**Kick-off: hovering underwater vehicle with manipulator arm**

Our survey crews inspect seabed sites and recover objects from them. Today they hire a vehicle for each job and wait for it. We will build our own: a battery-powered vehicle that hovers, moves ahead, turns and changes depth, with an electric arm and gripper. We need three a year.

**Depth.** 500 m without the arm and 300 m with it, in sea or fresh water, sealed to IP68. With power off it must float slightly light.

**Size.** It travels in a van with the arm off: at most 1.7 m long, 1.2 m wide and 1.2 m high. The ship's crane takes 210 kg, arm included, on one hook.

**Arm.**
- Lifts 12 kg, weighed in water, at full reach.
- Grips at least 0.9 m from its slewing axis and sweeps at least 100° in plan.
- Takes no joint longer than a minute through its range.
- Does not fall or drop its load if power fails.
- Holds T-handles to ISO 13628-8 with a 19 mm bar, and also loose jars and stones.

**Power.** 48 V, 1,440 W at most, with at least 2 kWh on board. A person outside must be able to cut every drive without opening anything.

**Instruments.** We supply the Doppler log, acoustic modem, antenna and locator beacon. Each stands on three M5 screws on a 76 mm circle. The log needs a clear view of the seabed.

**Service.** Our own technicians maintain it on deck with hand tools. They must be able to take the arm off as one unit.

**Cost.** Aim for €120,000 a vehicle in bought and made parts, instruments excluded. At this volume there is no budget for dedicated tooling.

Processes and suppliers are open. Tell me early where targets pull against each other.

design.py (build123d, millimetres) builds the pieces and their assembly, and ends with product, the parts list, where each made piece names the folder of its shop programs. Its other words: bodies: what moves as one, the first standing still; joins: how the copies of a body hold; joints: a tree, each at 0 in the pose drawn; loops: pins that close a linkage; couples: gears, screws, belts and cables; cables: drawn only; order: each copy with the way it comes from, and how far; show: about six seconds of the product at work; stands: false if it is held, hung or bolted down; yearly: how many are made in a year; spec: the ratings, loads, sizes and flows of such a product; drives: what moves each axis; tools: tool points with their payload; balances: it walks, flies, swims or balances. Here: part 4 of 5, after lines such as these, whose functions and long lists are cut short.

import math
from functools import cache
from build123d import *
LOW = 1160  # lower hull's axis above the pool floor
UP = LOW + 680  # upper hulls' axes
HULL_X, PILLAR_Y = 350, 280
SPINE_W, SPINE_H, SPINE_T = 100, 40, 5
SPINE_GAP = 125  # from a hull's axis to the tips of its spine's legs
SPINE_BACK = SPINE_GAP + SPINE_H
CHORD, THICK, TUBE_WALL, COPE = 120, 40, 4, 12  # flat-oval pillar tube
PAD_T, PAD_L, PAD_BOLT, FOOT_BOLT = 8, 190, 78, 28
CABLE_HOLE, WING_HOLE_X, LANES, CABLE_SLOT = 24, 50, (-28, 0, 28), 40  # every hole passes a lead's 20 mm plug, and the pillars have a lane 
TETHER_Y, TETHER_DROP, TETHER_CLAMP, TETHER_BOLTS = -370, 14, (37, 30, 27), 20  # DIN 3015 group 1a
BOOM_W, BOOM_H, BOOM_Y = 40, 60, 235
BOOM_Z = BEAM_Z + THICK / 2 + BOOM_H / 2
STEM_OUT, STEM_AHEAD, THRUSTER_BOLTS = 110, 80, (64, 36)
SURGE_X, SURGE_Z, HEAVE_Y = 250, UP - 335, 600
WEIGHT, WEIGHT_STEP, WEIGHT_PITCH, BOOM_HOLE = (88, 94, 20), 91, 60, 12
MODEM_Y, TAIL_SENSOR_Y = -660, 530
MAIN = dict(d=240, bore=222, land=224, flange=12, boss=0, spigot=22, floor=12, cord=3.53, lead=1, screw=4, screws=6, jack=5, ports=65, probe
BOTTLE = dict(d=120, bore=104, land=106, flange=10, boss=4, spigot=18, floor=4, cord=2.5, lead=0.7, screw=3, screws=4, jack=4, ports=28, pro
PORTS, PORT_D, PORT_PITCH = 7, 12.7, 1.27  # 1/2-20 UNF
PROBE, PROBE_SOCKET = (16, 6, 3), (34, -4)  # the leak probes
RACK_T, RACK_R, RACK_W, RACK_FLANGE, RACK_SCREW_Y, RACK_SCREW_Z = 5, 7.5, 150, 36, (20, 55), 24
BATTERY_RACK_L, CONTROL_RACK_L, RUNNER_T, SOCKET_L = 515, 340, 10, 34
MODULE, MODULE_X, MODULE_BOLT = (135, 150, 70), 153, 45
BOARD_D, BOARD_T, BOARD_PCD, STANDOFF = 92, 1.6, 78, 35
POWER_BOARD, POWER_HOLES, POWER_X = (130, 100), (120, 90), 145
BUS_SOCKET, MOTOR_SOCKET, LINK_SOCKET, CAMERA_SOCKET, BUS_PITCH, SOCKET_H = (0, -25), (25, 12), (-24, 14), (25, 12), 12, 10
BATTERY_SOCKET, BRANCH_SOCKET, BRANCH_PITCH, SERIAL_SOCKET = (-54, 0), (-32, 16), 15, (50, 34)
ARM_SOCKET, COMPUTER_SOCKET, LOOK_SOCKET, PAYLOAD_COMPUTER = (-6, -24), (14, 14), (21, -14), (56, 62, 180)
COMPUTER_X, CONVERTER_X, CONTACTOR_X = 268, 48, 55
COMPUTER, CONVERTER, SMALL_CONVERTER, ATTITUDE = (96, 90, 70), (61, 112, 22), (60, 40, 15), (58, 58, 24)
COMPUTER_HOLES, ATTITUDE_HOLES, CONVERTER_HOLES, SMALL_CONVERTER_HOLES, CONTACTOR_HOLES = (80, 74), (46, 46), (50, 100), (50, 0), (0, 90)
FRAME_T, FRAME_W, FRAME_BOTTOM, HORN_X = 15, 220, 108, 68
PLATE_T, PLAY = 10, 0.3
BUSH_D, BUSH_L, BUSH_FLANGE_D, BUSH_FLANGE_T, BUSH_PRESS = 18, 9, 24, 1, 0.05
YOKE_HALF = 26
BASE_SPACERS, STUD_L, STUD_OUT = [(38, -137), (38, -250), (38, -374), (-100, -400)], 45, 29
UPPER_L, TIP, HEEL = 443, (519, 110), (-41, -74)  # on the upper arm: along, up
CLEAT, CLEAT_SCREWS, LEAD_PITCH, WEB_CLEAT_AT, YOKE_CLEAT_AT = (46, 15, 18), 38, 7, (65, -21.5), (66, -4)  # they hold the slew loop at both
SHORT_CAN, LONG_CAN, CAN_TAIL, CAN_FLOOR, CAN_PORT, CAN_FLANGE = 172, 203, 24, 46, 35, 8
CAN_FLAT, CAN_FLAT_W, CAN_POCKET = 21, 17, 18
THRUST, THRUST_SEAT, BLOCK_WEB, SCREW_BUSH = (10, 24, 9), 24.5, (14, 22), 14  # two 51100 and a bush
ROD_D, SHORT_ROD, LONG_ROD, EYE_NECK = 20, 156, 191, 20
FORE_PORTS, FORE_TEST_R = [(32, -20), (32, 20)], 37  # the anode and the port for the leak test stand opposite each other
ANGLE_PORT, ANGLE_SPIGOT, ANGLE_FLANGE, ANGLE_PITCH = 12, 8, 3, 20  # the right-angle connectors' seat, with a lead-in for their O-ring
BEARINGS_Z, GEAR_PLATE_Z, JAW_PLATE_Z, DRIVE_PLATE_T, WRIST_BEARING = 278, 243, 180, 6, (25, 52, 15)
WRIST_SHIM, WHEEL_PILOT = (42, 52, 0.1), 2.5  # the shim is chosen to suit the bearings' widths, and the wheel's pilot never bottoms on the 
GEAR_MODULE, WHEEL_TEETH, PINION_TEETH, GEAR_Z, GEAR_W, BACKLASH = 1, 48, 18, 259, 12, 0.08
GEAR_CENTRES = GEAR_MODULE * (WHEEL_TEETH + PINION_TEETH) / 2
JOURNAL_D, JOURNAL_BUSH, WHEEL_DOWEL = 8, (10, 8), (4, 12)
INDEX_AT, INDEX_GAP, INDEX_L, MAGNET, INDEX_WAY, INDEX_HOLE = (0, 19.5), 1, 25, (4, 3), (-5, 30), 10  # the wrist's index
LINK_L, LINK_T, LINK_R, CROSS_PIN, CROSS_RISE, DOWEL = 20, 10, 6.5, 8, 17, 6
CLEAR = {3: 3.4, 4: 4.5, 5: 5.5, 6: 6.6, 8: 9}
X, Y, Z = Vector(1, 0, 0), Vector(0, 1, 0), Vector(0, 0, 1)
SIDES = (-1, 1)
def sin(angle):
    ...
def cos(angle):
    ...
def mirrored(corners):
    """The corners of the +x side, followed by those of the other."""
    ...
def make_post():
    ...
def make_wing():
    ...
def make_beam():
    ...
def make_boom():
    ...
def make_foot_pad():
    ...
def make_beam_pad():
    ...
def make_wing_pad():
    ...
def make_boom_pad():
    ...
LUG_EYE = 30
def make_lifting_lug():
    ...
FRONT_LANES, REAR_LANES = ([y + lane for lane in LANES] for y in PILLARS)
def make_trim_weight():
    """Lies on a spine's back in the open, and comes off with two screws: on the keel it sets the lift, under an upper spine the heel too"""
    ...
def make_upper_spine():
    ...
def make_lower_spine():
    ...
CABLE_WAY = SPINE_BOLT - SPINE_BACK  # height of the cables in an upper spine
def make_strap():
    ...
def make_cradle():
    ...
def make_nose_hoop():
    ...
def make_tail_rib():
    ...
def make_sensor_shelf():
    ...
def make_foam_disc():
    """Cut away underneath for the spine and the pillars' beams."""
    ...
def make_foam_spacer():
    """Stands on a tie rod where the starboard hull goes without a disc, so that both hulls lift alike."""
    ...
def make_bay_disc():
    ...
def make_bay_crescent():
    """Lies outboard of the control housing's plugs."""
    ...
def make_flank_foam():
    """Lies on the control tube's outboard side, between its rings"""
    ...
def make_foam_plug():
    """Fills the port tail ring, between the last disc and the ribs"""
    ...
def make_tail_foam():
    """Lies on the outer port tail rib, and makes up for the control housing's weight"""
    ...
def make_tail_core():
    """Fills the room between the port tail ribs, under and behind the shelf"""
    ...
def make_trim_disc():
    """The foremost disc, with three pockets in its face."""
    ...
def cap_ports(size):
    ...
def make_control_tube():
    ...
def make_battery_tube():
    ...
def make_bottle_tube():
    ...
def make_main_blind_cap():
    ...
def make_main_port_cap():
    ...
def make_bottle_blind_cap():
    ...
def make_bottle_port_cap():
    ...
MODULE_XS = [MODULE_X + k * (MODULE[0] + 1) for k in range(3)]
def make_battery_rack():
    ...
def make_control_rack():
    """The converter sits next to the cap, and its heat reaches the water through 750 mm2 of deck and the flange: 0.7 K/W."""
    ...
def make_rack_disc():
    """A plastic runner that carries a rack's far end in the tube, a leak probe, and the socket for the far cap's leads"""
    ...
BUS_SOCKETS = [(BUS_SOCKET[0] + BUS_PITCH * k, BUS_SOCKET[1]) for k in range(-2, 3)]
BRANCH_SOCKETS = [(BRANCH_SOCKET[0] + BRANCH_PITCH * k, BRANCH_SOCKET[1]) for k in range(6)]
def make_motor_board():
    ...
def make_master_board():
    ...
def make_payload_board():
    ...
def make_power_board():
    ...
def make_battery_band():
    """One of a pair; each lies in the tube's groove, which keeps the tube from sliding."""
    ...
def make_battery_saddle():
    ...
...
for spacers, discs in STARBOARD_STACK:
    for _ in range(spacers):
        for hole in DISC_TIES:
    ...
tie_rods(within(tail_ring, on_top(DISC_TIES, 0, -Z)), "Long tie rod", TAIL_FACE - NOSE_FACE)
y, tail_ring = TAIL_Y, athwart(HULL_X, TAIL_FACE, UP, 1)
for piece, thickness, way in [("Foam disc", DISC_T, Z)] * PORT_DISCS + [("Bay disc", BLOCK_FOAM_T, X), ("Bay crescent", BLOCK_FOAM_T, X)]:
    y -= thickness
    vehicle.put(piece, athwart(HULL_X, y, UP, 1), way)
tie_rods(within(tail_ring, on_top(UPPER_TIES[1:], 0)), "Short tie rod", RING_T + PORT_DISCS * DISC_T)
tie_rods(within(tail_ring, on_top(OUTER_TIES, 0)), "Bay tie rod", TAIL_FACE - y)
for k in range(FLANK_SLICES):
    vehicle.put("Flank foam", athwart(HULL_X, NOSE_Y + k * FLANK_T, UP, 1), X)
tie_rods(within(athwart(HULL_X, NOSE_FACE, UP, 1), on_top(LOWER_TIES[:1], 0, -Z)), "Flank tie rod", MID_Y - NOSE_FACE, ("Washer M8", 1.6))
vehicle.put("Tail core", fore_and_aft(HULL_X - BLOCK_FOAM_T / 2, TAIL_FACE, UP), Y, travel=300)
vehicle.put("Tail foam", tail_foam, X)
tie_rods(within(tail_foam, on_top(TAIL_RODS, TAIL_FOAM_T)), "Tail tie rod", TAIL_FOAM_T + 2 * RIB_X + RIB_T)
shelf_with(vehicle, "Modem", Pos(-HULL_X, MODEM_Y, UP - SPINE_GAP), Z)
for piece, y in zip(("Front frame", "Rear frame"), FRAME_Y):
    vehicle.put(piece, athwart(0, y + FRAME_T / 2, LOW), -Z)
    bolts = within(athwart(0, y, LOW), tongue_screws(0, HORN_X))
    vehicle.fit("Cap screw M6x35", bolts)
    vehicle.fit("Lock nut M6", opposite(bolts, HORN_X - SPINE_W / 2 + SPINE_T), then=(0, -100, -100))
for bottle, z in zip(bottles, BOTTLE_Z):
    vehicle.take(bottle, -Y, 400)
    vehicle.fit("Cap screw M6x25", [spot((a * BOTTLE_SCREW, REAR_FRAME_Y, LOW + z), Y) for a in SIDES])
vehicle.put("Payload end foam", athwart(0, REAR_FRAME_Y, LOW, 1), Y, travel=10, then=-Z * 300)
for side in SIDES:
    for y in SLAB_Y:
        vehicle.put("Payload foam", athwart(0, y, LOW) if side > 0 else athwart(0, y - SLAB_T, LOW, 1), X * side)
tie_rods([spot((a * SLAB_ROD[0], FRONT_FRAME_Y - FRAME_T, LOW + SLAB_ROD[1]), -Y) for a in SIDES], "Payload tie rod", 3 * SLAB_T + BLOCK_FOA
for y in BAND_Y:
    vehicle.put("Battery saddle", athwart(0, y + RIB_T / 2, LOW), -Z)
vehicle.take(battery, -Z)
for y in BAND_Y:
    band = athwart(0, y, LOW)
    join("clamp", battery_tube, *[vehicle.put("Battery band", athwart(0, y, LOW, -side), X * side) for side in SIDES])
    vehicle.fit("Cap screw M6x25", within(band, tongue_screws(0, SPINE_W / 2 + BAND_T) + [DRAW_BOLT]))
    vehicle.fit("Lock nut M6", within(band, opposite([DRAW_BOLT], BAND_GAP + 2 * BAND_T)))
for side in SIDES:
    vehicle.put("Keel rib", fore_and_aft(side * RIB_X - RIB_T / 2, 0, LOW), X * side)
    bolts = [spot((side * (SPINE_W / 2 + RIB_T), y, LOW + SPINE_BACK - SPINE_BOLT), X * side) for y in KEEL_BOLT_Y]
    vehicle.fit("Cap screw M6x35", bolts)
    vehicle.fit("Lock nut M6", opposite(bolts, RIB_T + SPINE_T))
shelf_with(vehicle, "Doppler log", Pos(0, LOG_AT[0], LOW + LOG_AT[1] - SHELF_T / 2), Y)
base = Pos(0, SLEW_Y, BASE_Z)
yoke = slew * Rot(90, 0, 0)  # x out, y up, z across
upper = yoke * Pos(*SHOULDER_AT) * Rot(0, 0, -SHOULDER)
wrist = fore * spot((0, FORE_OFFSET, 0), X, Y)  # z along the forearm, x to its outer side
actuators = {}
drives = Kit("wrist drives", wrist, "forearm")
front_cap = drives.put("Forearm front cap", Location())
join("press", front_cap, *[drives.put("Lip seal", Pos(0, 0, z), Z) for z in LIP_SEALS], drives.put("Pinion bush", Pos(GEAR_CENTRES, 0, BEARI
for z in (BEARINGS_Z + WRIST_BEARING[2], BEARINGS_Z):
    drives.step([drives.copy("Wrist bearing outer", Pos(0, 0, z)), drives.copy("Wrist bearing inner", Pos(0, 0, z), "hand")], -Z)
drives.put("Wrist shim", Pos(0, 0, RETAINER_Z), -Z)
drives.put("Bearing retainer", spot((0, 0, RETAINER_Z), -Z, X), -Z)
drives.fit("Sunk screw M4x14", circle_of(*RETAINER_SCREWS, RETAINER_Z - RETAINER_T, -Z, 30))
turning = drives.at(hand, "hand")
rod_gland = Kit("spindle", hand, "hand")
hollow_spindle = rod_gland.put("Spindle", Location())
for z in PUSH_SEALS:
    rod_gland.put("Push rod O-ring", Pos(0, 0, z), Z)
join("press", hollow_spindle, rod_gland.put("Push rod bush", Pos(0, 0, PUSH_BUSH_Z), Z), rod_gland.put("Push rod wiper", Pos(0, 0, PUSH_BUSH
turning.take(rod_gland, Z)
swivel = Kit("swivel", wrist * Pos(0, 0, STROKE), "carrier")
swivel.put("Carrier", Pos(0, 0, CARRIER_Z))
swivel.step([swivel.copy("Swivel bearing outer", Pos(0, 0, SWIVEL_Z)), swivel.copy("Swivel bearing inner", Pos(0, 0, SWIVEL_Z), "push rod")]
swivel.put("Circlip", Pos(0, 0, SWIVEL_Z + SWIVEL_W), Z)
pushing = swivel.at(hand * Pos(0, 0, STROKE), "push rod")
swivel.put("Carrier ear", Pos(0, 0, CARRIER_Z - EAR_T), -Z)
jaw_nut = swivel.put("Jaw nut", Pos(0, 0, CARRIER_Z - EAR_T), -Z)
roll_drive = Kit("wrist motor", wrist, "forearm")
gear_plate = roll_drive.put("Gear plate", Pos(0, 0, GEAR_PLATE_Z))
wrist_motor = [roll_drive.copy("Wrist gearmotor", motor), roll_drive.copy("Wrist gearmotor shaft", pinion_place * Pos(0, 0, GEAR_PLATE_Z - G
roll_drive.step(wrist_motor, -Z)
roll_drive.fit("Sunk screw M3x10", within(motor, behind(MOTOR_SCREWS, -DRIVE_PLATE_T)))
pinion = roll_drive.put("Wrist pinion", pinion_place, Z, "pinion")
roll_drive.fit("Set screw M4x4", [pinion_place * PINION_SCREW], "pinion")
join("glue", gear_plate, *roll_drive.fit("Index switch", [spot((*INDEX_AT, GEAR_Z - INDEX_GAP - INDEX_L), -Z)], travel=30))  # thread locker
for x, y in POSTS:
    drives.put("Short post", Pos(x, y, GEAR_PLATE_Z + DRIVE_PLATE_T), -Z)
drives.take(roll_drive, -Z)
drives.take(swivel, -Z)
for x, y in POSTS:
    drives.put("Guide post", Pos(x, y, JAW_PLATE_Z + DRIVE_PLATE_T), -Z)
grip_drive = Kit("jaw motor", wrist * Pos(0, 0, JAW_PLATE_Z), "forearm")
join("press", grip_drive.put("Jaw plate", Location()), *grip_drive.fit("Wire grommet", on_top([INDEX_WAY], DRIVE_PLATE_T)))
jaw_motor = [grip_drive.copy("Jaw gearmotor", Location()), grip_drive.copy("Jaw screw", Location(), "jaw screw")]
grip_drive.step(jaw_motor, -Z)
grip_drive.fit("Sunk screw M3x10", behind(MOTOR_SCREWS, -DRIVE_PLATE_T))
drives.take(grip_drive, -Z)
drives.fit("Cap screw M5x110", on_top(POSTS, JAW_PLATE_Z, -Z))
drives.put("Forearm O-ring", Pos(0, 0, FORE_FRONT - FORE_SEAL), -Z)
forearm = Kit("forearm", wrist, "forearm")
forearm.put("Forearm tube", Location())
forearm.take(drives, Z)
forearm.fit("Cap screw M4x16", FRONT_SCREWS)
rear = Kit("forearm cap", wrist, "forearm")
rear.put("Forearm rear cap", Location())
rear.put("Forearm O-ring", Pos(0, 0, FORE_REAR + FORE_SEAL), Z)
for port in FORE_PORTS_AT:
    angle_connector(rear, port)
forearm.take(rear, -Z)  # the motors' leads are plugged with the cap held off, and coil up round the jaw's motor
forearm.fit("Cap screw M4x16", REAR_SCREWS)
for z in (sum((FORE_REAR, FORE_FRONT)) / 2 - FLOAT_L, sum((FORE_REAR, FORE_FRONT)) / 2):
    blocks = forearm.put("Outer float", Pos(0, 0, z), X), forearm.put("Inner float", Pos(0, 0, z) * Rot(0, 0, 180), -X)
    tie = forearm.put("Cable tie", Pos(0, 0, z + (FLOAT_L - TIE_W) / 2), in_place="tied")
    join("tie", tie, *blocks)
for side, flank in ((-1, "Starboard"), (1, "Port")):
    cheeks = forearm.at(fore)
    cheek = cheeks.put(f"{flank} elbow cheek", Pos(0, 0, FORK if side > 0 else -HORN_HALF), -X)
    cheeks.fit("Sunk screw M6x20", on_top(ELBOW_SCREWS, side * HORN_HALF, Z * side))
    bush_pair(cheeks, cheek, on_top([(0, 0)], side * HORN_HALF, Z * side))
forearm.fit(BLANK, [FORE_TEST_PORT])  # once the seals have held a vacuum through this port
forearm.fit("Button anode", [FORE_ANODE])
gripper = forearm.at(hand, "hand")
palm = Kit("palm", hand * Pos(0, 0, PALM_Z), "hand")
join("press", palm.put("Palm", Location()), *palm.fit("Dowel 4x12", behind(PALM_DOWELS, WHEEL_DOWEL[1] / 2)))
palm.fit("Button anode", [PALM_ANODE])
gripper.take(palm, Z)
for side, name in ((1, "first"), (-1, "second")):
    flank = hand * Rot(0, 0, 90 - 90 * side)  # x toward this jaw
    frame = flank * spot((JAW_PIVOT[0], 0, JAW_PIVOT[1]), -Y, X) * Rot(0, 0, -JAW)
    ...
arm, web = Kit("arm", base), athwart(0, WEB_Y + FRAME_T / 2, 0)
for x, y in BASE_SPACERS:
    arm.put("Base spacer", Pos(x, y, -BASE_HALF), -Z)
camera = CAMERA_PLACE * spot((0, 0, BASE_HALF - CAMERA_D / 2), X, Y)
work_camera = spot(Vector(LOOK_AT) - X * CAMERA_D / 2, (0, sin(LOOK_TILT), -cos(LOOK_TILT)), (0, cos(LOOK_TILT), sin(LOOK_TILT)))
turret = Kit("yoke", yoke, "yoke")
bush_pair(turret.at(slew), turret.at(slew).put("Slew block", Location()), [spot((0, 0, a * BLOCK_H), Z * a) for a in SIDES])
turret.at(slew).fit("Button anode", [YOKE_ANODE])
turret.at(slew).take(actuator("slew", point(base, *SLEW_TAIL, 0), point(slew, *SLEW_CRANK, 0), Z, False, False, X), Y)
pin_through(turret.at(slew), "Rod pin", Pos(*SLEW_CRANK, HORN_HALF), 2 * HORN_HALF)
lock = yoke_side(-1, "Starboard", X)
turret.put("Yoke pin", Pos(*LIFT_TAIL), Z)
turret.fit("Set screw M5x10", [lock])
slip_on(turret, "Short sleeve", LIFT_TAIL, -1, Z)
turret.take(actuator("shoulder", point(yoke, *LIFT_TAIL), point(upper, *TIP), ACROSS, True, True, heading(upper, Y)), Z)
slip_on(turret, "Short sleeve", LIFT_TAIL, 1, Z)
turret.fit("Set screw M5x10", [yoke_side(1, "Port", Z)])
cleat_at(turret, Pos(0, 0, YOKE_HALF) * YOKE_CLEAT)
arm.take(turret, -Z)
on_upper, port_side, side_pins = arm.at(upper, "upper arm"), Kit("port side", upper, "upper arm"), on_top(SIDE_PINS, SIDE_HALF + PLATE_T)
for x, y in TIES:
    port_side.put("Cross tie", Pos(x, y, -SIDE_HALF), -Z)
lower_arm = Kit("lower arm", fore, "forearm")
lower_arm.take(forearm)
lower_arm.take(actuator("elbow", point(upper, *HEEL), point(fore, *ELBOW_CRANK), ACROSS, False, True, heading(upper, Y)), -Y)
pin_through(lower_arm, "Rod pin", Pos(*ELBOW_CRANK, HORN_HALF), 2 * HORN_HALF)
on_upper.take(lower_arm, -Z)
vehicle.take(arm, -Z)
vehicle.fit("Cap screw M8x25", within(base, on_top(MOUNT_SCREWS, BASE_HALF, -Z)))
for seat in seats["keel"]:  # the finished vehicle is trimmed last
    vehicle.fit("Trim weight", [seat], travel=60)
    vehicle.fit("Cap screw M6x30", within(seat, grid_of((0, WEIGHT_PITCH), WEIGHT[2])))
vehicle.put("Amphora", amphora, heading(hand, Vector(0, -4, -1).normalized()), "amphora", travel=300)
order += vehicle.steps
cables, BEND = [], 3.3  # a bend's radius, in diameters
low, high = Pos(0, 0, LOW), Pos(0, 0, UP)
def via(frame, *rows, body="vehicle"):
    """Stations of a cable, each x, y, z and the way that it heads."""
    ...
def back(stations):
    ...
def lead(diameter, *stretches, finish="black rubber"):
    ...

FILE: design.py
def plug(frame, cap, size, port, out=PLUG_L):
    """The end of a connector's plug, or a place that far out from its cap, as seen from that frame."""
    return tuple((frame.inverse() * cap * cap_ports(size)[port] * Pos(0, 0, out)).position)


def pins(frame, cap, size, port):
    """The dry side of a connector."""
    return plug(frame, cap, size, port, -PORT_THREAD)


def leaving(frame, cap, size, port, run):
    """The first two corners of a lead: its plug, and a place that far beyond."""
    return plug(frame, cap, size, port), plug(frame, cap, size, port, PLUG_L + run)


def entering(*connector):
    return leaving(*connector)[::-1]


def bent(frame, radius, *corners, body="vehicle"):
    """Stations along straights that are joined by bends of that radius."""
    corners, rows = [Vector(c) for c in corners], []
    for a, b, c in zip(corners, corners[1:], corners[2:]):
        into, out = (b - a).normalized(), (c - b).normalized()
        reach = radius * math.tan(math.radians(into.get_angle(out) / 2))
        rows += [(*(b - into * reach), into), (*(b + out * reach), out)]
    rows = [(*corners[0], corners[1] - corners[0]), *rows, (*corners[-1], corners[-1] - corners[-2])]
    return via(frame, *[row for row, before in zip(rows, [None, *rows]) if before is None or math.dist(row[:3], before[:3]) > 0.5], body=body)


def wire(frame, diameter, *corners, body="vehicle"):
    lead(diameter, bent(frame, BEND * diameter, *corners, body=body), finish="grey plastic")


def wet_lead(frame, diameter, *corners):
    lead(diameter, bent(frame, BEND * diameter, *corners))


def angle_plug(place, body):
    return via(place, (ELBOW_PLUG[1], 0, ELBOW_PLUG[0], X), body=body)


def up_the_pillar(side):
    """From the lower spine through the rear post and beam into the port spine."""
    y = REAR_LANES[1 + side]
    return (0, y, LOW - UP + 125), (0, y, CABLE_WAY), (HULL_X + 18 * side, y, CABLE_WAY)


def out_of_the_spine(port):
    """Under the port foam, and up into a low plug of the control housing."""
    turn, end = entering(high, control_rear, MAIN, port, 36)
    return (*turn[:2], CABLE_WAY), turn, end


# ---------------------------------------------------------------- between the hulls
KEEL_WAY, UNDER_BACK, BOOM_WAY, WING_WAY, OVER_BEAM = LOW - UP + 141, LOW - UP + 152, BOOM_Z - UP, SURGE_Z - UP, CABLE_WAY + THICK / 2 + 5
FOOT_X, FOOT_Y = SURGE_X - STEM_OUT, HEAVE_Y - STEM_OUT
wet_lead(high, 10, *leaving(high, battery_rear, MAIN, 6, 36), (-140, 572, KEEL_WAY - 95), (-100, 580, KEEL_WAY - 28), (-20, 575, KEEL_WAY - 22), (0, 500, KEEL_WAY), (0, 385, KEEL_WAY), (0, 350, KEEL_WAY - 15),
         *up_the_pillar(1), *out_of_the_spine(3))
lead(8, bent(low, 26, *leaving(low, battery_rear, MAIN, 0, 28), (-45, 560, 108), (-110, 550, 62), (-135, 545, 36)))  # the charging lead
lead(14, via(low, (-135, 545, 36, (-25, -5, -26)), (-160, 540, 10, (-25, -5, -26))))  # its dummy plug
wet_lead(high, 8, *leaving(high, computer_bottle, BOTTLE, 5, 30), (13, -678, UNDER_BACK), (13, -180, UNDER_BACK), (0, -100, KEEL_WAY), (0, 100, KEEL_WAY), (0, 190, KEEL_WAY - 15),
         *up_the_pillar(-1), *out_of_the_spine(4))
wet_lead(high, 8, (-FOOT_X, PILLAR_Y, WING_WAY), (-WING_HOLE_X, PILLAR_Y, WING_WAY - 8), (-WING_HOLE_X, PILLAR_Y, -275), (-28, 212, -200), (-28, 212, -92), (150, 212, -93), (205, 110, -80), (222, 5, -35),
         *entering(high, control_rear, MAIN, 5, 36))
wet_lead(high, 8, (FOOT_X, PILLAR_Y, WING_WAY), (WING_HOLE_X, PILLAR_Y, WING_WAY - 8), (WING_HOLE_X, PILLAR_Y, -275), (28, 212, -200), (28, 212, -102), (160, 212, -103), (225, 120, -100), (245, 37, -70),
         *entering(high, control_rear, MAIN, 2, 68))
lead(8, via(high, (0, FOOT_Y, BOOM_WAY, -Y), (0, BOOM_Y + 20, BOOM_WAY + BOOM_HOLE, -Y), (0, BOOM_Y - 5, BOOM_WAY + BOOM_HOLE, -Y), (-18, 160, -20, (-0.3, -0.5, 1)), (-12, 120, 92, (1, 0, 0.8)), (65, 120, 108, (1, 0, -0.15)), (145, 110, 20, (0.4, -0.2, -1)),
            (215, 80, 10, (1, -0.3, 0.7)), (305, 32, 68, (1, -0.6, 0.1)), (*plug(high, control_rear, MAIN, 0), -Y)))
wet_lead(high, 8, (0, -FOOT_Y, BOOM_WAY), (0, -300, BOOM_WAY + BOOM_HOLE), (0, -195, BOOM_WAY + BOOM_HOLE), (64, -195, BOOM_WAY - 8), (64, -262, OVER_BEAM), (262, -262, OVER_BEAM), (275, -400, OVER_BEAM), (HULL_X - 38, -420, OVER_BEAM - 2),
         (HULL_X - 5, -460, CABLE_WAY + 2), (HULL_X - 5, -620, CABLE_WAY + 2), *entering(high, control_front, MAIN, 3, 43))
lead(6, via(sensor_places["Antenna"], (0, 0, -24, -Z)), via(high, (-HULL_X + 40, TAIL_SENSOR_Y, -58, X), (-HULL_X + 80, TAIL_SENSOR_Y, -58, X), (-150, 440, -100, -Y), (-60, 200, -110, (1, -1, 0)),
                                                           (30, 150, -75, (0.6, 0, 1)), (101, 150, 18, X), (170, 125, -30, (1, -0.5, -0.5)), (265, 35, 20, (1, -1, 0.6)), (*plug(high, control_rear, MAIN, 6), -Y)))
x, y, z = point(high.inverse() * sensor_places["Doppler log"], 0, 0, LOG_H + LOG_GLAND)
wet_lead(high, 6, (x, y, z), (x, y, KEEL_WAY), (14, 590, KEEL_WAY), (12, 370, KEEL_WAY), (12, 320, KEEL_WAY - 14), *up_the_pillar(0), (HULL_X, 22, CABLE_WAY), (HULL_X, 22, -30),
         *entering(high, control_rear, MAIN, 1, 50))
wet_lead(high, 6, (-HULL_X, MODEM_Y, -SPINE_GAP), (-HULL_X, MODEM_Y, -148), (-HULL_X, -560, CABLE_WAY + 2), (-HULL_X, FRONT_LANES[0], CABLE_WAY), (HULL_X + 5, FRONT_LANES[0], CABLE_WAY),
         (HULL_X + 5, -620, CABLE_WAY + 2), *entering(high, control_front, MAIN, 4, 43))
tether_plug = via(low, (-100, -340, 235, (27, -12, 80)), (-73, -352, 315, (27, -12, 80)))
lead(12, bent(low, 36, *leaving(low, computer_bottle, BOTTLE, 2, 40), (-45, -688, 165), (-62, -600, 180))[:-1],
     via(low, (-100, -420, 175, (-0.3, 1, 0))), tether_plug[:1])  # the tether's tail
lead(24, tether_plug)  # its inline connector
lead(12, tether_plug[1:], via(low, (-40, -372, 430, (0.2, 0, 1))),
     via(tether_clamp, *[(0, y, TETHER_CLAMP[2] / 2, Y) for y in (-30, 20)]), via(low, (-42, -250, 675, (0, 1, 0.55)), (5, -110, 860, Z), (21, -100, 1160, Z)))  # the tether
lead(5, bent(low, 16, *[(x, -395, z) for x, z in mirrored([(110.5, 4 - FRAME_BOTTOM), (110.5, 108), (54, SPINE_BACK + 5)])]))  # a cord round the payload's foam
for lug in lugs:  # the slack sling
    for side in SIDES:
        lead(3, via(lug, (0, LUG_EYE, PAD_T / 2, Z * side), (0, LUG_EYE + 20, PAD_T / 2 + side * 20, Y)), via(high, (side * 45 - 15, 240, 150, Z), (24, PILLAR_Y, 270, (-side, 0, 1))), finish="#2a3a44 plastic")
lead(18, via(high, (24, PILLAR_Y, 270, (0.3, 0, 1)), (80, PILLAR_Y, 440, (0.35, 0, 1))), finish="#1c2c3c plastic")

# ---------------------------------------------------------------- the arm
lead(10, via(low, (*plug(low, computer_bottle, BOTTLE, 4), -Y), (55, -692, 56, (1, 0, -0.15)), (135, -672, 22, (1, 0.2, -0.8)), (150, -668, -32, (-0.5, 0, -1)), (100, -682, -48, (-1, -0.3, 0.1)),
             (40, -690, -22, (-1, 0, 0.4)), (*plug(low, arm_bottle, BOTTLE, 0), Y)))
wet_lead(base, 6, *leaving(base, arm_bottle, BOTTLE, 6, 51), (14, -539, 10), (14, -164, 24), point(camera, 0, 0, -30))
wet_lead(base, 6, *leaving(base, computer_bottle, BOTTLE, 3, 22), (-135, -510, 140), (-139, -420, 110), point(work_camera, 0, 0, -80), point(work_camera, 0, 0, -30))
lead(6, bent(base, 20, *leaving(base, arm_bottle, BOTTLE, 2, 24), (-24, -512, 0), (-24, -480, 0))[:-1], back(angle_plug(actuators["slew"]["port"], "slew barrel")))


def to_the_yoke(port, lane):
    """Along the base's port side, round the slew axis in a slack loop from cleat to cleat, and down between the yoke's cheeks."""
    z, y = (middle + LEAD_PITCH * (lane - 1.5) for middle in (WEB_CLEAT_AT[1], YOKE_CLEAT_AT[1]))
    (start, turn), x, out = leaving(base, arm_bottle, BOTTLE, port, 44 - 7 * lane), WEB_CLEAT_AT[0] + CLEAT[2] / 2, YOKE_HALF + PLATE_T + CLEAT[2] / 2
    return (bent(base, 20, start, turn, (56, turn[1], z), (56, -170, z), (x, -110, z), (x, -70, z)) + via(base, (66, 15, z, (-0.4, 1, 0)))
            + via(yoke, (0, z + 8, 62, (1, 0.15, -0.1)), (YOKE_CLEAT_AT[0] - 12, y, out, X), (YOKE_CLEAT_AT[0] + 12, y, out, X), (110 + 2 * lane, y + 6, 36, (0.7, -0.1, -1)),
                  (116 + 4 * lane, -38, (-16, 0, 14, 0)[lane], -Y), body="yoke"))


# The shoulder's lead makes a free loop over the can's tail, which opens as the can swings down.
lead(6, to_the_yoke(1, 3)[:-2], via(yoke, (108, 9, 50, (1, -0.05, 0.25)), (152, -8, 58, (1, -0.4, 0)), (176, -14, 31, (0, 0, -1)), (152, -4, 5, (-1, 0.15, -0.3)), (128, -26, 1, (0.1, -1, 0)), body="yoke"),
     back(angle_plug(actuators["shoulder"]["port"], "shoulder barrel")))
lead(6, to_the_yoke(3, 1), via(yoke, (101, -100, 0, -Y), body="yoke"), via(upper, (46, -12, 0, (0.1, -1, 0)), body="upper arm"), back(angle_plug(actuators["elbow"]["port"], "elbow barrel")))
for port, lane, side, place in ((4, 0, -1, FORE_PORTS_AT[0]), (5, 2, 1, FORE_PORTS_AT[1])):
    lead(6, to_the_yoke(port, lane), via(yoke, (110, -100, side * 18, -Y), body="yoke"),
         via(upper, (112, -18, side * 29, X), (290, -6, side * 29, X), (375, -42, side * 29, X), (412, 0, side * 29, (0.3, 1, 0)), (UPPER_L + 7, 32, side * 29, X), body="upper arm"),
         via(wrist, (45, side * 24, 10, (1, 0, 0.25)), (80, side * 21, 42, Z), body="forearm"), back(angle_plug(wrist * place, "forearm")))


# ---------------------------------------------------------------- inside the housings
def off_probe(frame, probe, run=10):
    """The first two corners of a leak probe's lead."""
    return [point(frame.inverse() * probe, PROBE[0] / 2 - 2, 0, PROBE[2] + out) for out in (0, run)]


deck = battery_deck.frame
x, y, z = pins(deck, battery_rear, MAIN, 6)
wire(deck, 8, (x, y, z), (CONTACTOR_X - 22, y, z))
x, y, z = pins(deck, battery_rear, MAIN, 0)
wire(deck, 4, (x, y, z), (CONTACTOR_X, y, z), (CONTACTOR_X, y, RACK_T + 50))
x, y, z = pins(deck, battery_rear, MAIN, 2)
wire(deck, 3, (x, y, z), (20, y, z), (CONTACTOR_X - 10, 84, z), (CONTACTOR_X - 10, 84, 48), (CONTACTOR_X - 10, 52, 48))
for k, x in enumerate(MODULE_XS):
    flank, z = MODULE[1] / 2, 15 + 10 * k
    wire(deck, 5, (x, flank, z), (x, 93, z), (CONTACTOR_X, 93, z), (CONTACTOR_X, 52, z))
    wire(deck, 5, (x, -flank, -22), (x, -102, -22), (x, -102, 20), (x - 60, -93, z), (CONTACTOR_X, -93, z), (CONTACTOR_X, -52, z))
(x, y, z), (top, bottom), module_end = pins(deck, battery_rear, MAIN, 6), (RACK_T + MODULE[2], -MODULE[2]), MODULE_X - MODULE[0] / 2
wire(deck, 3, (x, y, z), (10, y, z), (24, y + 12, 66), (module_end, y + 12, 66))  # the modules' RS485, from each to the next
for a, b in zip(MODULE_XS, MODULE_XS[1:]):
    for face, way in ((top, 1), (bottom, -1)):
        wire(deck, 3, (a + 40, 0, face), (a + 40, 0, face + 12 * way), (b - 40, 0, face + 12 * way), (b - 40, 0, face))
wire(deck, 3, *[(MODULE_XS[-1] + 40, flank + out, level) for out, level in ((0, 35), (13, 35), (13, -30), (0, -30))])
for probe, at in zip(battery_probes, (10, 14)):
    wire(deck, 2, *off_probe(deck, probe), (at + 12, -45, -88), (at, -88, -40), (at, -88, z), (at, y, z), (x, y, z))

deck, board_top = control_deck.frame, RACK_T + 10 + BOARD_T
computer_rear, computer_front, beside = COMPUTER_X - COMPUTER[0] / 2, COMPUTER_X + COMPUTER[0] / 2, RACK_W / 2 + 13


def from_port(port, rise=None, at=55):
    """Out of the rear cap and, from a low port, up past the deck's edge."""
    x, y, z = pins(deck, control_rear, MAIN, port)
    return [(x, y, z), (25, y, z)] + ([(at, math.copysign(beside, y), max(z, -35)), (at, math.copysign(beside, y), rise)] if rise else [])


def down_to(socket, height, top=13):
    return [(POWER_X + socket[0], socket[1], z) for z in (height, board_top + top)]


wire(deck, 6, *from_port(3, 62, 80), *down_to(BATTERY_SOCKET, 62, 16))
wire(deck, 5, *from_port(0), *down_to(BRANCH_SOCKETS[0], 70))
wire(deck, 5, *from_port(2, 52), *down_to(BRANCH_SOCKETS[1], 52))
wire(deck, 5, *from_port(5, 52), *down_to(BRANCH_SOCKETS[2], 52))
for port, side in ((1, 1), (6, -1)):
    wire(deck, 4, *from_port(port), (computer_rear - 30, side * 38, 58), (computer_rear, side * 38, 58))
wire(deck, 4, *from_port(4, 62, 80), (computer_rear - 40, -20, 68), (computer_rear, -20, 68))
x, y, z = pins(deck, control_rear, MAIN, 4)
wire(deck, 6, (x, y, z), (CONVERTER_X, y, z), (CONVERTER_X, y, -CONVERTER[2]))
x = POWER_X + BRANCH_SOCKETS[4][0]
wire(deck, 5, *reversed(down_to(BRANCH_SOCKETS[4], 52, 16)), (x, beside, 46), (x, beside, -11), (POWER_X, 40, -11), (CONVERTER_X + CONVERTER[0] / 2, 40, -11))
x, end = POWER_X + 55, POWER_X + SMALL_CONVERTER[0] / 2
wire(deck, 3, *reversed(down_to(BRANCH_SOCKETS[5], 44, SOCKET_H)), (x, beside, 36), (x, beside, -8), (x, 10, -8), (end, 10, -8))

wire(deck, 3, (end, -10, -8), (x, -10, -8), (x, -beside, -8), (x, -beside, 28), (computer_rear + 20, -70, 28), (computer_rear + 20, -COMPUTER[1] / 2, 28))
x, y, z = COMPUTER_X - 14, -40, -16
wire(deck, 3, (CONVERTER_X + CONVERTER[0] / 2, y, z), (x, y, z), (x, -beside, z), (x, -beside, 22), (x, -COMPUTER[1] / 2, 22))  # the pair that enables the payload's converter
wire(deck, 3, *reversed(down_to(SERIAL_SOCKET, 40, 7)), (computer_rear, SERIAL_SOCKET[1], 40))
wire(deck, 3, (COMPUTER_X, -ATTITUDE[1] / 2, -12), (COMPUTER_X, -beside, -12), (COMPUTER_X, -beside, 22), (COMPUTER_X, -COMPUTER[1] / 2, 22))
z = MAIN["ports"] + RACK_T / 2
wire(deck, 5, (CONTROL_RACK_L, 0, z + 4), (CONTROL_RACK_L - 9, 0, z + 4), (computer_front - 8, 0, 88), (computer_rear - 10, 0, 88), *down_to(BRANCH_SOCKETS[3], 66))
for y, diameter in ((3, 4), (-3, 3)):  # modem, depth sensor
    wire(deck, diameter, (CONTROL_RACK_L, y, z - 2), (computer_front, y, z - 2))

x, y, z = pins(deck, control_rear, MAIN, 3)
wire(deck, 3, (x, y, z), (14, y, z), (40, 50, -66), (COMPUTER_X, beside, -40), (COMPUTER_X, beside, 22), (COMPUTER_X, COMPUTER[1] / 2, 22))  # the battery's signals
for probe, x in zip(control_probes, (COMPUTER_X + 20, COMPUTER_X + 35)):
    wire(deck, 2, *off_probe(deck, probe), (x, -beside, -45), (x, -beside, 22), (x, -COMPUTER[1] / 2, 22))


def coil(frame, radius, angles, heights, body="vehicle"):
    """Stations of a service loop that is wound round the frame's z."""
    turn, rise = angles[1] - angles[0], heights[1] - heights[0]
    count, arc = math.ceil(abs(turn) / 45), math.radians(turn) * radius
    rows = [(angles[0] + turn * k / count, heights[0] + rise * k / count) for k in range(count + 1)]
    return via(frame, *[(radius * cos(a), radius * sin(a), z, (-arc * sin(a), arc * cos(a), rise)) for a, z in rows], body=body)


for port, diameter, way, z in ((3, 5, 1, -52), (4, 4, -1, -44), (1, 3, 1, -36)):  # the front cap's leads are long enough to be plugged with the cap held aside
    x, y, start = pins(control_front, control_front, MAIN, port)
    angle = 90 + 360 * port / PORTS
    lead(diameter, via(control_front, (x, y, start, -Z), (x, y, z + 20, -Z)), coil(control_front, MAIN["ports"], (angle + 20 * way, 90 + 360 * (way > 0) - 9 * way), (z, z)), finish="grey plastic")


def past_the_rim(angle, start, level, socket):
    """Between the boards and the tube, then over and down into a socket."""
    x, y, top = (BOARD_D / 2 + 3) * cos(angle), (BOARD_D / 2 + 3) * sin(angle), level * (STANDOFF + BOARD_T) + BOARD_T + SOCKET_H
    return (x, y, start), (x, y, top + 17), (*socket, top + 17), (*socket, top)


stack = computer_bottle * board_places[0]
for port, diameter, angle, socket in ((5, 4.5, 115, LINK_SOCKET), (4, 4.5, 288, ARM_SOCKET), (3, 3, 312, LOOK_SOCKET)):
    x, y, z = pins(stack, computer_bottle, BOTTLE, port)
    wire(stack, diameter, (x, y, z), (x, y, -27), *past_the_rim(angle, -9, 0, socket))
wire(stack, 3, (*COMPUTER_SOCKET, BOARD_T + SOCKET_H), (*COMPUTER_SOCKET, STANDOFF + BOARD_T))
for port, angle in ((2, -5), (3, 298), (4, 242), (5, 185)):  # tether, video, RS232 with video, Ethernet
    (x, y, z), rim = pins(stack, computer_bottle, BOTTLE, port), past_the_rim(angle, -9, 0, (0, 0))[0]
    wire(stack, 3, (x, y, z), (x, y, -27), rim, (*rim[:2], 60), (*[max(-size / 2, min(size / 2, at)) for at, size in zip(rim, PAYLOAD_COMPUTER[:2])], 60))
rim = past_the_rim(224, -9, 0, (0, 0))[0]
wire(stack, 2, *off_probe(stack, computer_probe), rim, (*rim[:2], 70), (-PAYLOAD_COMPUTER[0] / 2, -PAYLOAD_COMPUTER[1] / 2 + 4, 70))
stack = arm_bottle * board_places[0]
wire(stack, 2, *off_probe(stack, arm_probe), (30, -38, -8), *past_the_rim(342, -8, 0, PROBE_SOCKET))
for port, diameter, angle, level, socket in ((0, 4.5, 115, 0, LINK_SOCKET), (6, 3, 46, 0, CAMERA_SOCKET), (2, 4, -6, 1, MOTOR_SOCKET), (1, 4, 64, 2, MOTOR_SOCKET),
                                             (3, 4, 0, 3, MOTOR_SOCKET), (4, 4, 52, 4, MOTOR_SOCKET), (5, 4, 58, 5, MOTOR_SOCKET)):
    x, y, z = pins(stack, arm_bottle, BOTTLE, port)
    wire(stack, diameter, (x, y, z), (x, y, -27), *past_the_rim(angle, -9, level, socket))
for k, socket in enumerate(BUS_SOCKETS):
    wire(stack, 3.5, (*socket, BOARD_T + SOCKET_H), (*socket, 19), *past_the_rim(258 + 6 * k, 30, k + 1, BUS_SOCKET))
for name, unit in actuators.items():
    body, end = f"{name} barrel", unit["motor_end"]
    lead(2.5, via(unit["frame"], (CAN_FLAT - ANGLE_SPIGOT, 0, CAN_PORT, -X), (4, 0, CAN_FLOOR - 3, (-0.3, 0, 1)), (-5, -1, CAN_FLOOR + 3.5, (-1, -0.3, 0.1)), body=body),
         coil(unit["frame"], 15, (235, 810), (CAN_FLOOR + 3.5, end - 5), body), via(unit["frame"], (-11, 10, end, (-0.6, -0.6, 0.7)), body=body), finish="grey plastic")
# The forearm's leads lie in service loops round the jaw's motor, so that the rear cap is held 120 off while they are plugged.
out_of = lambda port: via(wrist, (*FORE_PORTS[port], FORE_FACE + ANGLE_SPIGOT, Z), body="forearm")
lead(4, out_of(0), coil(wrist, 41, (-60, -335), (98, 106), "forearm"), via(wrist, (GEAR_CENTRES, -2, GEAR_PLATE_Z - gearmotor_length("Wrist"), Z), body="forearm"), finish="grey plastic")
lead(4, out_of(1), coil(wrist, 30, (70, 295), (97, 112), "forearm"), via(wrist, (15, 0, 113, (-1, 0.6, 0)), body="forearm"), finish="grey plastic")
lead(2, out_of(0), coil(wrist, 46, (-55, -200), (94, 104), "forearm"),
     bent(wrist, 7, (-30, 32, 112), (*INDEX_WAY, 150), (*INDEX_WAY, 198), (*INDEX_AT, 222), (*INDEX_AT, GEAR_Z - INDEX_GAP - INDEX_L), body="forearm"), finish="grey plastic")

if __name__ == "__main__":
    assembly = Compound(children=[
        *[place * make_lower_spine() for place in places["Lower spine"]],  # Lower spine
        *[place * make_beam() for place in places["Beam"]],  # Beam
        *[place * make_post() for place in places["Post"]],  # Post
        *[place * make_foot_pad() for place in places["Foot pad"]],  # Foot pad
        *[place * make_beam_pad() for place in places["Beam pad"]],  # Beam pad
        *[place * make_boom() for place in places["Boom"]],  # Boom
        *[place * make_boom_pad() for place in places["Boom pad"]],  # Boom pad
        *[place * make_lifting_lug() for place in places["Lifting lug"]],  # Lifting lug
        *[place * make_boom_plug() for place in places["Boom plug"]],  # Boom plug
        *[place * make_screw("ISO4762", 8, 25) for place in places["Cap screw M8x25"]],  # Cap screw M8x25
        *[place * make_lock_nut(8) for place in places["Lock nut M8"]],  # Lock nut M8
        *[place * make_wing() for place in places["Wing"]],  # Wing
        *[place * make_wing_pad() for place in places["Wing pad"]],  # Wing pad
        *[place * make_grommet(CABLE_HOLE, TUBE_WALL) for place in places["Small grommet"]],  # Small grommet
        *[place * make_grommet(CABLE_HOLE, SPINE_T + PAD_T) for place in places["Grommet"]],  # Grommet
        *[place * make_lead_clamp(TETHER_CLAMP, 6, TETHER_BOLTS, 12, 1) for place in places["Tether clamp"]],  # Tether clamp
        *[place * make_screw("ISO4762", 6, 80) for place in places["Cap screw M6x80"]],  # Cap screw M6x80
        *[place * make_anode() for place in places["Anode"]],  # Anode
        *[place * make_button_anode() for place in places["Button anode"]],  # Button anode
        *[place * make_screw("ISO4762", 6, 25) for place in places["Cap screw M6x25"]],  # Cap screw M6x25
        *[place * make_lock_nut(6) for place in places["Lock nut M6"]],  # Lock nut M6
        *[place * make_thruster() for place in places["Thruster"]],  # Thruster
        *[place * make_propeller() for place in places["Propeller"]],  # Propeller
        *[place * make_spinner() for place in places["Spinner"]],  # Spinner
        *[place * make_screw("ISO4762", 6, 16) for place in places["Cap screw M6x16"]],  # Cap screw M6x16
        *[place * make_upper_spine() for place in places["Upper spine"]],  # Upper spine
        *[place * make_trim_weight() for place in places["Trim weight"]],  # Trim weight
        *[place * make_clinch_nut() for place in places["Clinch nut"]],  # Clinch nut
        *[place * make_screw("ISO4762", 6, 30) for place in places["Cap screw M6x30"]],  # Cap screw M6x30
        *[place * make_main_port_cap() for place in places["Main port cap"]],  # Main port cap
        *[place * make_o_ring("Main O-ring") for place in places["Main O-ring"]],  # Main O-ring
        *[place * make_connector() for place in places["Connector"]],  # Connector
        *[place * make_connector() for place in places["Battery connector"]],  # Battery connector
        *[place * make_connector() for place in places["Payload connector"]],  # Payload connector
        *[place * make_control_rack() for place in places["Control rack"]],  # Control rack
        *[place * make_screw("ISO4762", 5, 16) for place in places["Cap screw M5x16"]],  # Cap screw M5x16
        *[place * make_screw("ISO4762", 5, 25) for place in places["Cap screw M5x25"]],  # Cap screw M5x25
        *[place * make_rack_disc() for place in places["Rack disc"]],  # Rack disc
        *[place * make_leak_probe() for place in places["Leak probe"]],  # Leak probe
        *[place * make_lock_nut(5) for place in places["Lock nut M5"]],  # Lock nut M5
        *[place * make_unit(CONVERTER, CONVERTER_HOLES, 3, 8) for place in places["Converter"]],  # Converter
        *[place * make_unit(SMALL_CONVERTER, SMALL_CONVERTER_HOLES, 3, 8) for place in places["Computer converter"]],  # Computer converter
        *[place * make_screw("ISO4762", 3, 8) for place in places["Cap screw M3x8"]],  # Cap screw M3x8
        *[place * make_standoff(10) for place in places["Short standoff"]],  # Short standoff
        *[place * make_rack_socket() for place in places["Rack socket"]],  # Rack socket
        *[place * make_power_board() for place in places["Power board"]],  # Power board
        *[place * make_unit(COMPUTER, COMPUTER_HOLES, 3, 8) for place in places["Computer"]],  # Computer
        *[place * make_unit(ATTITUDE, ATTITUDE_HOLES, 3, 8) for place in places["Attitude unit"]],  # Attitude unit
        *[place * make_port_fitting(14, 7) for place in places["Blanking plug"]],  # Blanking plug
        *[place * make_port_fitting(22, 32) for place in places["Depth sensor"]],  # Depth sensor
        *[place * make_control_tube() for place in places["Control tube"]],  # Control tube
        *[place * make_screw("ISO4762", 4, 20) for place in places["Cap screw M4x20"]],  # Cap screw M4x20
        *[place * make_port_fitting(18, 20) for place in places["Relief valve"]],  # Relief valve
        *[place * make_port_fitting(22, 40) for place in places["Magnetic switch"]],  # Magnetic switch
        *[place * make_battery_rack() for place in places["Battery rack"]],  # Battery rack
        *[place * make_unit((44, 104, 50), CONTACTOR_HOLES, 4, 8) for place in places["Contactor"]],  # Contactor
        *[place * make_screw("ISO4762", 4, 12) for place in places["Cap screw M4x12"]],  # Cap screw M4x12
        *[place * make_unit(MODULE, (0, 2 * MODULE_BOLT), CLEAR[6], MODULE[2]) for place in places["Battery module"]],  # Battery module
        *[place * make_bar(6, -165, 0) for place in places["Module stud"]],  # Module stud
        *[place * make_main_blind_cap() for place in places["Main blind cap"]],  # Main blind cap
        *[place * make_battery_tube() for place in places["Battery tube"]],  # Battery tube
        *[place * make_bottle_port_cap() for place in places["Bottle port cap"]],  # Bottle port cap
        *[place * make_o_ring("Bottle O-ring") for place in places["Bottle O-ring"]],  # Bottle O-ring
        *[place * make_standoff(STANDOFF) for place in places["Standoff"]],  # Standoff
        *[place * make_master_board() for place in places["Master board"]],  # Master board
        *[place * make_motor_board() for place in places["Motor board"]],  # Motor board
        *[place * make_bottle_blind_cap() for place in places["Bottle blind cap"]],  # Bottle blind cap
        *[place * make_bottle_tube() for place in places["Bottle tube"]],  # Bottle tube
        *[place * make_screw("ISO4762", 3, 18) for place in places["Cap screw M3x18"]],  # Cap screw M3x18
        *[place * make_payload_computer() for place in places["Payload computer"]],  # Payload computer
        *[place * make_payload_board() for place in places["Payload board"]],  # Payload board
        *[place * make_cradle() for place in places["Cradle"]],  # Cradle
        *[place * make_strap() for place in places["Strap"]],  # Strap
        *[place * make_screw("ISO4762", 6, 40) for place in places["Cap screw M6x40"]],  # Cap screw M6x40
        *[place * make_nose_hoop() for place in places["Nose hoop"]],  # Nose hoop
        *[place * make_screw("ISO4762", 6, 35) for place in places["Cap screw M6x35"]],  # Cap screw M6x35
        *[place * make_tail_rib() for place in places["Tail rib"]],  # Tail rib
        *[place * make_screw("ISO10642", 6, 40) for place in places["Sunk screw M6x40"]],  # Sunk screw M6x40
        *[place * make_sensor_shelf() for place in places["Sensor shelf"]],  # Sensor shelf
        *[place * make_antenna() for place in places["Antenna"]],  # Antenna
        *[place * make_beacon() for place in places["Beacon"]],  # Beacon
        *[place * make_screw("ISO4762", 5, 20) for place in places["Cap screw M5x20"]],  # Cap screw M5x20
        *[place * make_screw("ISO4762", 5, 30) for place in places["Cap screw M5x30"]],  # Cap screw M5x30
        *[place * make_foam_plug() for place in places["Foam plug"]],  # Foam plug
        *[place * make_tail_foam() for place in places["Tail foam"]],  # Tail foam
        *[place * make_tail_core() for place in places["Tail core"]],  # Tail core
        *[place * make_bar(8, -TIE_RODS["Tail tie rod"], 0) for place in places["Tail tie rod"]],  # Tail tie rod
        *[place * make_trim_disc() for place in places["Trim disc"]],  # Trim disc
        *[place * make_bar(8, -TIE_RODS["Long tie rod"], 0) for place in places["Long tie rod"]],  # Long tie rod
        *[place * make_ring(8.4, 24, 2) for place in places["Broad washer M8"]],  # Broad washer M8
        *[place * make_ring(8.4, 16, 1.6) for place in places["Washer M8"]],  # Washer M8
        *[place * make_doppler_log() for place in places["Doppler log"]],  # Doppler log
        *[place * make_foam_disc() for place in places["Foam disc"]],  # Foam disc
        *[place * make_foam_spacer() for place in places["Foam spacer"]],  # Foam spacer
        *[place * make_bay_disc() for place in places["Bay disc"]],  # Bay disc
        *[place * make_bay_crescent() for place in places["Bay crescent"]],  # Bay crescent
        *[place * make_bar(8, -TIE_RODS["Bay tie rod"], 0) for place in places["Bay tie rod"]],  # Bay tie rod
        *[place * make_flank_foam() for place in places["Flank foam"]],  # Flank foam
        *[place * make_bar(8, -TIE_RODS["Flank tie rod"], 0) for place in places["Flank tie rod"]],  # Flank tie rod
        *[place * make_bar(8, -TIE_RODS["Short tie rod"], 0) for place in places["Short tie rod"]],  # Short tie rod
        *[place * make_modem() for place in places["Modem"]],  # Modem
        *[place * make_battery_saddle() for place in places["Battery saddle"]],  # Battery saddle
        *[place * make_battery_band() for place in places["Battery band"]],  # Battery band
        *[place * make_keel_rib() for place in places["Keel rib"]],  # Keel rib
        *[place * make_front_frame() for place in places["Front frame"]],  # Front frame
        *[place * make_rear_frame() for place in places["Rear frame"]],  # Rear frame
        *[place * make_payload_foam() for place in places["Payload foam"]],  # Payload foam
        *[place * make_payload_end_foam() for place in places["Payload end foam"]],  # Payload end foam
        *[place * make_bar(8, -TIE_RODS["Payload tie rod"], 0) for place in places["Payload tie rod"]],  # Payload tie rod
        *[place * make_forearm_front_cap() for place in places["Forearm front cap"]],  # Forearm front cap
        *[place * make_ring(TRACK_D - 0.6, SEAL_SEAT + 0.2, SEAL_W) for place in places["Lip seal"]],  # Lip seal
        *[place * make_ring(JOURNAL_D + 0.01, JOURNAL_BUSH[0] + BUSH_PRESS, JOURNAL_BUSH[1]) for place in places["Pinion bush"]],  # Pinion bush
        *[place * make_ring(38.1, *WRIST_BEARING[1:]) for place in places["Wrist bearing outer"]],  # Wrist bearing outer
        *[place * make_ring(WRIST_BEARING[0], 38, WRIST_BEARING[2]) for place in places["Wrist bearing inner"]],  # Wrist bearing inner
        *[place * make_ring(*WRIST_SHIM) for place in places["Wrist shim"]],  # Wrist shim
        *[place * make_bearing_retainer() for place in places["Bearing retainer"]],  # Bearing retainer
        *[place * make_screw("ISO10642", 4, 14) for place in places["Sunk screw M4x14"]],  # Sunk screw M4x14
        *[place * make_spindle() for place in places["Spindle"]],  # Spindle
        *[place * make_bar(WHEEL_DOWEL[0], 0, WHEEL_DOWEL[1]) for place in places["Dowel 4x12"]],  # Dowel 4x12
        *[place * make_wrist_wheel() for place in places["Wrist wheel"]],  # Wrist wheel
        *[place * make_bar(MAGNET[0], 0, MAGNET[1]) for place in places["Index magnet"]],  # Index magnet
        *[place * make_bar(5, -INDEX_L, 0) for place in places["Index switch"]],  # Index switch
        *[place * make_carrier() for place in places["Carrier"]],  # Carrier
        *[place * make_swivel_ring(True) for place in places["Swivel bearing outer"]],  # Swivel bearing outer
        *[place * make_swivel_ring(False) for place in places["Swivel bearing inner"]],  # Swivel bearing inner
        *[place * make_circlip() for place in places["Circlip"]],  # Circlip
        *[place * make_push_rod() for place in places["Push rod"]],  # Push rod
        *[place * make_ring(5.3, 10, 1) for place in places["Washer M5"]],  # Washer M5
        *[place * make_screw("ISO7380", 5, 12) for place in places["Button screw M5x12"]],  # Button screw M5x12
        *[place * make_o_ring("Push rod O-ring") for place in places["Push rod O-ring"]],  # Push rod O-ring

        *[place * make_ring(PUSH_D + 0.02, PUSH_SEAT + BUSH_PRESS, PUSH_BUSH_L) for place in places["Push rod bush"]],  # Push rod bush
        *[place * make_ring(PUSH_D - 0.4, PUSH_SEAT + 0.2, PUSH_WIPER_L) for place in places["Push rod wiper"]],  # Push rod wiper
        *[place * make_carrier_ear() for place in places["Carrier ear"]],  # Carrier ear
        *[place * make_lead_nut(10, 11) for place in places["Jaw nut"]],  # Jaw nut
        *[place * make_gear_plate() for place in places["Gear plate"]],  # Gear plate
        *[place * make_gearmotor("Wrist") for place in places["Wrist gearmotor"]],  # Wrist gearmotor
        *[place * make_output_shaft(21) for place in places["Wrist gearmotor shaft"]],  # Wrist gearmotor shaft
        *[place * make_screw("ISO10642", 3, 10) for place in places["Sunk screw M3x10"]],  # Sunk screw M3x10
        *[place * make_wrist_pinion() for place in places["Wrist pinion"]],  # Wrist pinion
        *[place * make_screw("ISO4026", 4, 4) for place in places["Set screw M4x4"]],  # Set screw M4x4
        *[place * make_short_post() for place in places["Short post"]],  # Short post
        *[place * make_guide_post() for place in places["Guide post"]],  # Guide post
        *[place * make_jaw_plate() for place in places["Jaw plate"]],  # Jaw plate
        *[place * make_grommet(INDEX_HOLE, DRIVE_PLATE_T) for place in places["Wire grommet"]],  # Wire grommet
        *[place * make_gearmotor("Jaw") for place in places["Jaw gearmotor"]],  # Jaw gearmotor
        *[place * make_jaw_screw() for place in places["Jaw screw"]],  # Jaw screw
        *[place * make_screw("ISO4762", 5, 110) for place in places["Cap screw M5x110"]],  # Cap screw M5x110
        *[place * make_o_ring("Forearm O-ring") for place in places["Forearm O-ring"]],  # Forearm O-ring
        *[place * make_forearm_tube() for place in places["Forearm tube"]],  # Forearm tube
        *[place * make_screw("ISO4762", 4, 16) for place in places["Cap screw M4x16"]],  # Cap screw M4x16
        *[place * make_forearm_rear_cap() for place in places["Forearm rear cap"]],  # Forearm rear cap
        *[place * make_angle_connector() for place in places["Angle connector"]],  # Angle connector
        *[place * make_outer_float() for place in places["Outer float"]],  # Outer float
        *[place * make_inner_float() for place in places["Inner float"]],  # Inner float
        *[place * make_cable_tie() for place in places["Cable tie"]],  # Cable tie
        *[place * make_starboard_elbow_cheek() for place in places["Starboard elbow cheek"]],  # Starboard elbow cheek
        *[place * make_screw("ISO10642", 6, 20) for place in places["Sunk screw M6x20"]],  # Sunk screw M6x20
        *[place * make_flanged_bush() for place in places["Flanged bush"]],  # Flanged bush
        *[place * make_port_elbow_cheek() for place in places["Port elbow cheek"]],  # Port elbow cheek
        *[place * make_palm() for place in places["Palm"]],  # Palm
        *[place * make_screw("ISO10642", 5, 20) for place in places["Sunk screw M5x20"]],  # Sunk screw M5x20
        *[place * make_crosshead() for place in places["Crosshead"]],  # Crosshead
        *[place * make_jaw_link() for place in places["Jaw link"]],  # Jaw link
        *[place * make_bar(DOWEL, 0, 70) for place in places["Dowel 6x70"]],  # Dowel 6x70
        *[place * make_jaw() for place in places["Jaw"]],  # Jaw
        *[place * make_finger() for place in places["Finger"]],  # Finger
        *[place * make_finger_spacer() for place in places["Finger spacer"]],  # Finger spacer
        *[place * make_palm_cheek() for place in places["Palm cheek"]],  # Palm cheek
        *[place * make_arm_pin() for place in places["Arm pin"]],  # Arm pin
        *[place * make_pin_washer() for place in places["Pin washer"]],  # Pin washer
        *[place * make_screw("ISO10642", 6, 16) for place in places["Sunk screw M6x16"]],  # Sunk screw M6x16
        *[place * make_top_plate() for place in places["Top plate"]],  # Top plate
        *[place * make_base_spacer() for place in places["Base spacer"]],  # Base spacer
        *[place * make_base_web() for place in places["Base web"]],  # Base web
        *[place * make_screw("ISO10642", 8, 25) for place in places["Sunk screw M8x25"]],  # Sunk screw M8x25
        *[place * make_camera() for place in places["Camera"]],  # Camera
        *[place * make_camera_saddle() for place in places["Camera saddle"]],  # Camera saddle
        *[place * make_camera_bracket() for place in places["Camera bracket"]],  # Camera bracket
        *[place * make_lead_clamp(CLEAT, 4, CLEAT_SCREWS, 6, 4) for place in places["Lead cleat"]],  # Lead cleat
        *[place * make_bar(8, -STUD_L, 0) for place in places["Base stud"]],  # Base stud
        *[place * make_screw("ISO4762", 6, 60) for place in places["Cap screw M6x60"]],  # Cap screw M6x60
        *[place * make_slew_block() for place in places["Slew block"]],  # Slew block
        *[place * make_gearmotor("Actuator") for place in places["Actuator gearmotor"]],  # Actuator gearmotor
        *[place * make_keyed_shaft() for place in places["Actuator gearmotor shaft"]],  # Actuator gearmotor shaft
        *[place * make_motor_mount() for place in places["Motor mount"]],  # Motor mount
        *[place * make_screw("ISO4762", 3, 10) for place in places["Cap screw M3x10"]],  # Cap screw M3x10
        *[place * make_bearing_block() for place in places["Bearing block"]],  # Bearing block
        *[place * make_ring(THRUST[0] + 0.04, SCREW_BUSH + BUSH_PRESS, BLOCK_WEB[1] - BLOCK_WEB[0]) for place in places["Screw bush"]],  # Screw bush
        *[place * make_ring(THRUST[0] + 1, THRUST[1], THRUST[2] / 2 - 0.03) for place in places["Thrust bearing outer"]],  # Thrust bearing outer
        *[place * make_ring(*THRUST[:2], THRUST[2] / 2) for place in places["Thrust bearing inner"]],  # Thrust bearing inner
        *[place * make_lead_screw() for place in places["Lead screw"]],  # Lead screw
        *[place * make_bearing_nut() for place in places["Bearing nut"]],  # Bearing nut
        *[place * make_coupling() for place in places["Coupling"]],  # Coupling
        *[place * make_key() for place in places["Key"]],  # Key
        *[place * make_screw("ISO4762", 3, 40) for place in places["Cap screw M3x40"]],  # Cap screw M3x40
        *[place * make_o_ring("Barrel O-ring") for place in places["Barrel O-ring"]],  # Barrel O-ring
        *[place * make_lead_nut(12, 16) for place in places["Lead nut"]],  # Lead nut
        *[place * make_guide_ring() for place in places["Guide ring"]],  # Guide ring
        *[place * make_short_rod() for place in places["Short rod"]],  # Short rod
        *[place * make_barrel() for place in places["Barrel"]],  # Barrel
        *[place * make_short_can() for place in places["Short can"]],  # Short can
        *[place * make_screw("ISO4762", 4, 25) for place in places["Cap screw M4x25"]],  # Cap screw M4x25
        *[place * make_gland() for place in places["Gland"]],  # Gland
        *[place * make_o_ring("Rod O-ring") for place in places["Rod O-ring"]],  # Rod O-ring
        *[place * make_ring(ROD_D + 0.04, GUIDE_BUSH[0] + BUSH_PRESS, GUIDE_BUSH[1]) for place in places["Guide bush"]],  # Guide bush
        *[place * make_ring(ROD_D - 0.4, WIPER[0] + 0.2, WIPER[1]) for place in places["Wiper"]],  # Wiper
        *[place * make_screw("ISO4762", 3, 20) for place in places["Cap screw M3x20"]],  # Cap screw M3x20
        *[place * make_rod_eye() for place in places["Rod eye"]],  # Rod eye
        *[place * make_rod_pin() for place in places["Rod pin"]],  # Rod pin
        *[place * make_starboard_yoke_cheek() for place in places["Starboard yoke cheek"]],  # Starboard yoke cheek
        *[place * make_port_yoke_cheek() for place in places["Port yoke cheek"]],  # Port yoke cheek
        *[place * make_base_sleeve() for place in places["Base sleeve"]],  # Base sleeve
        *[place * make_bottom_plate() for place in places["Bottom plate"]],  # Bottom plate
        *[place * make_base_pin() for place in places["Base pin"]],  # Base pin
        *[place * make_gearmotor("Shoulder") for place in places["Shoulder gearmotor"]],  # Shoulder gearmotor
        *[place * make_keyed_shaft() for place in places["Shoulder gearmotor shaft"]],  # Shoulder gearmotor shaft
        *[place * make_long_rod() for place in places["Long rod"]],  # Long rod
        *[place * make_long_can() for place in places["Long can"]],  # Long can
        *[place * make_short_sleeve() for place in places["Short sleeve"]],  # Short sleeve
        *[place * make_yoke_pin() for place in places["Yoke pin"]],  # Yoke pin
        *[place * make_screw("ISO4026", 5, 10) for place in places["Set screw M5x10"]],  # Set screw M5x10
        *[place * make_port_side_plate() for place in places["Port side plate"]],  # Port side plate
        *[place * make_cross_tie() for place in places["Cross tie"]],  # Cross tie
        *[place * make_long_sleeve() for place in places["Long sleeve"]],  # Long sleeve
        *[place * make_starboard_side_plate() for place in places["Starboard side plate"]],  # Starboard side plate
        *[place * make_cladding() for place in places["Cladding"]],  # Cladding
        *[place * make_ring(6.4, 18, 1.6) for place in places["Broad washer M6"]],  # Broad washer M6
        *[place * make_screw("ISO7380", 6, 25) for place in places["Button screw M6x25"]],  # Button screw M6x25
        *[place * make_amphora() for place in places["Amphora"]],  # Amphora
    ])

# ================================================================ the product
BLACK, STEEL = "#17191c aluminium", "stainless steel"
ALUMINIUM, SHEET, STAINLESS, ACETAL = "aluminium 6061-T6", "aluminium 5052-H32", "stainless steel 316", "acetal (POM)"
PINS, ARM_FLOATS = ["Base pin", "Arm pin", "Rod pin", "Yoke pin"], ["Cladding", "Outer float", "Inner float"]
HULL_FLOATS = ["Foam disc", "Trim disc", "Bay disc", "Bay crescent", "Flank foam", "Foam plug", "Tail foam", "Tail core", "Payload foam", "Payload end foam"]
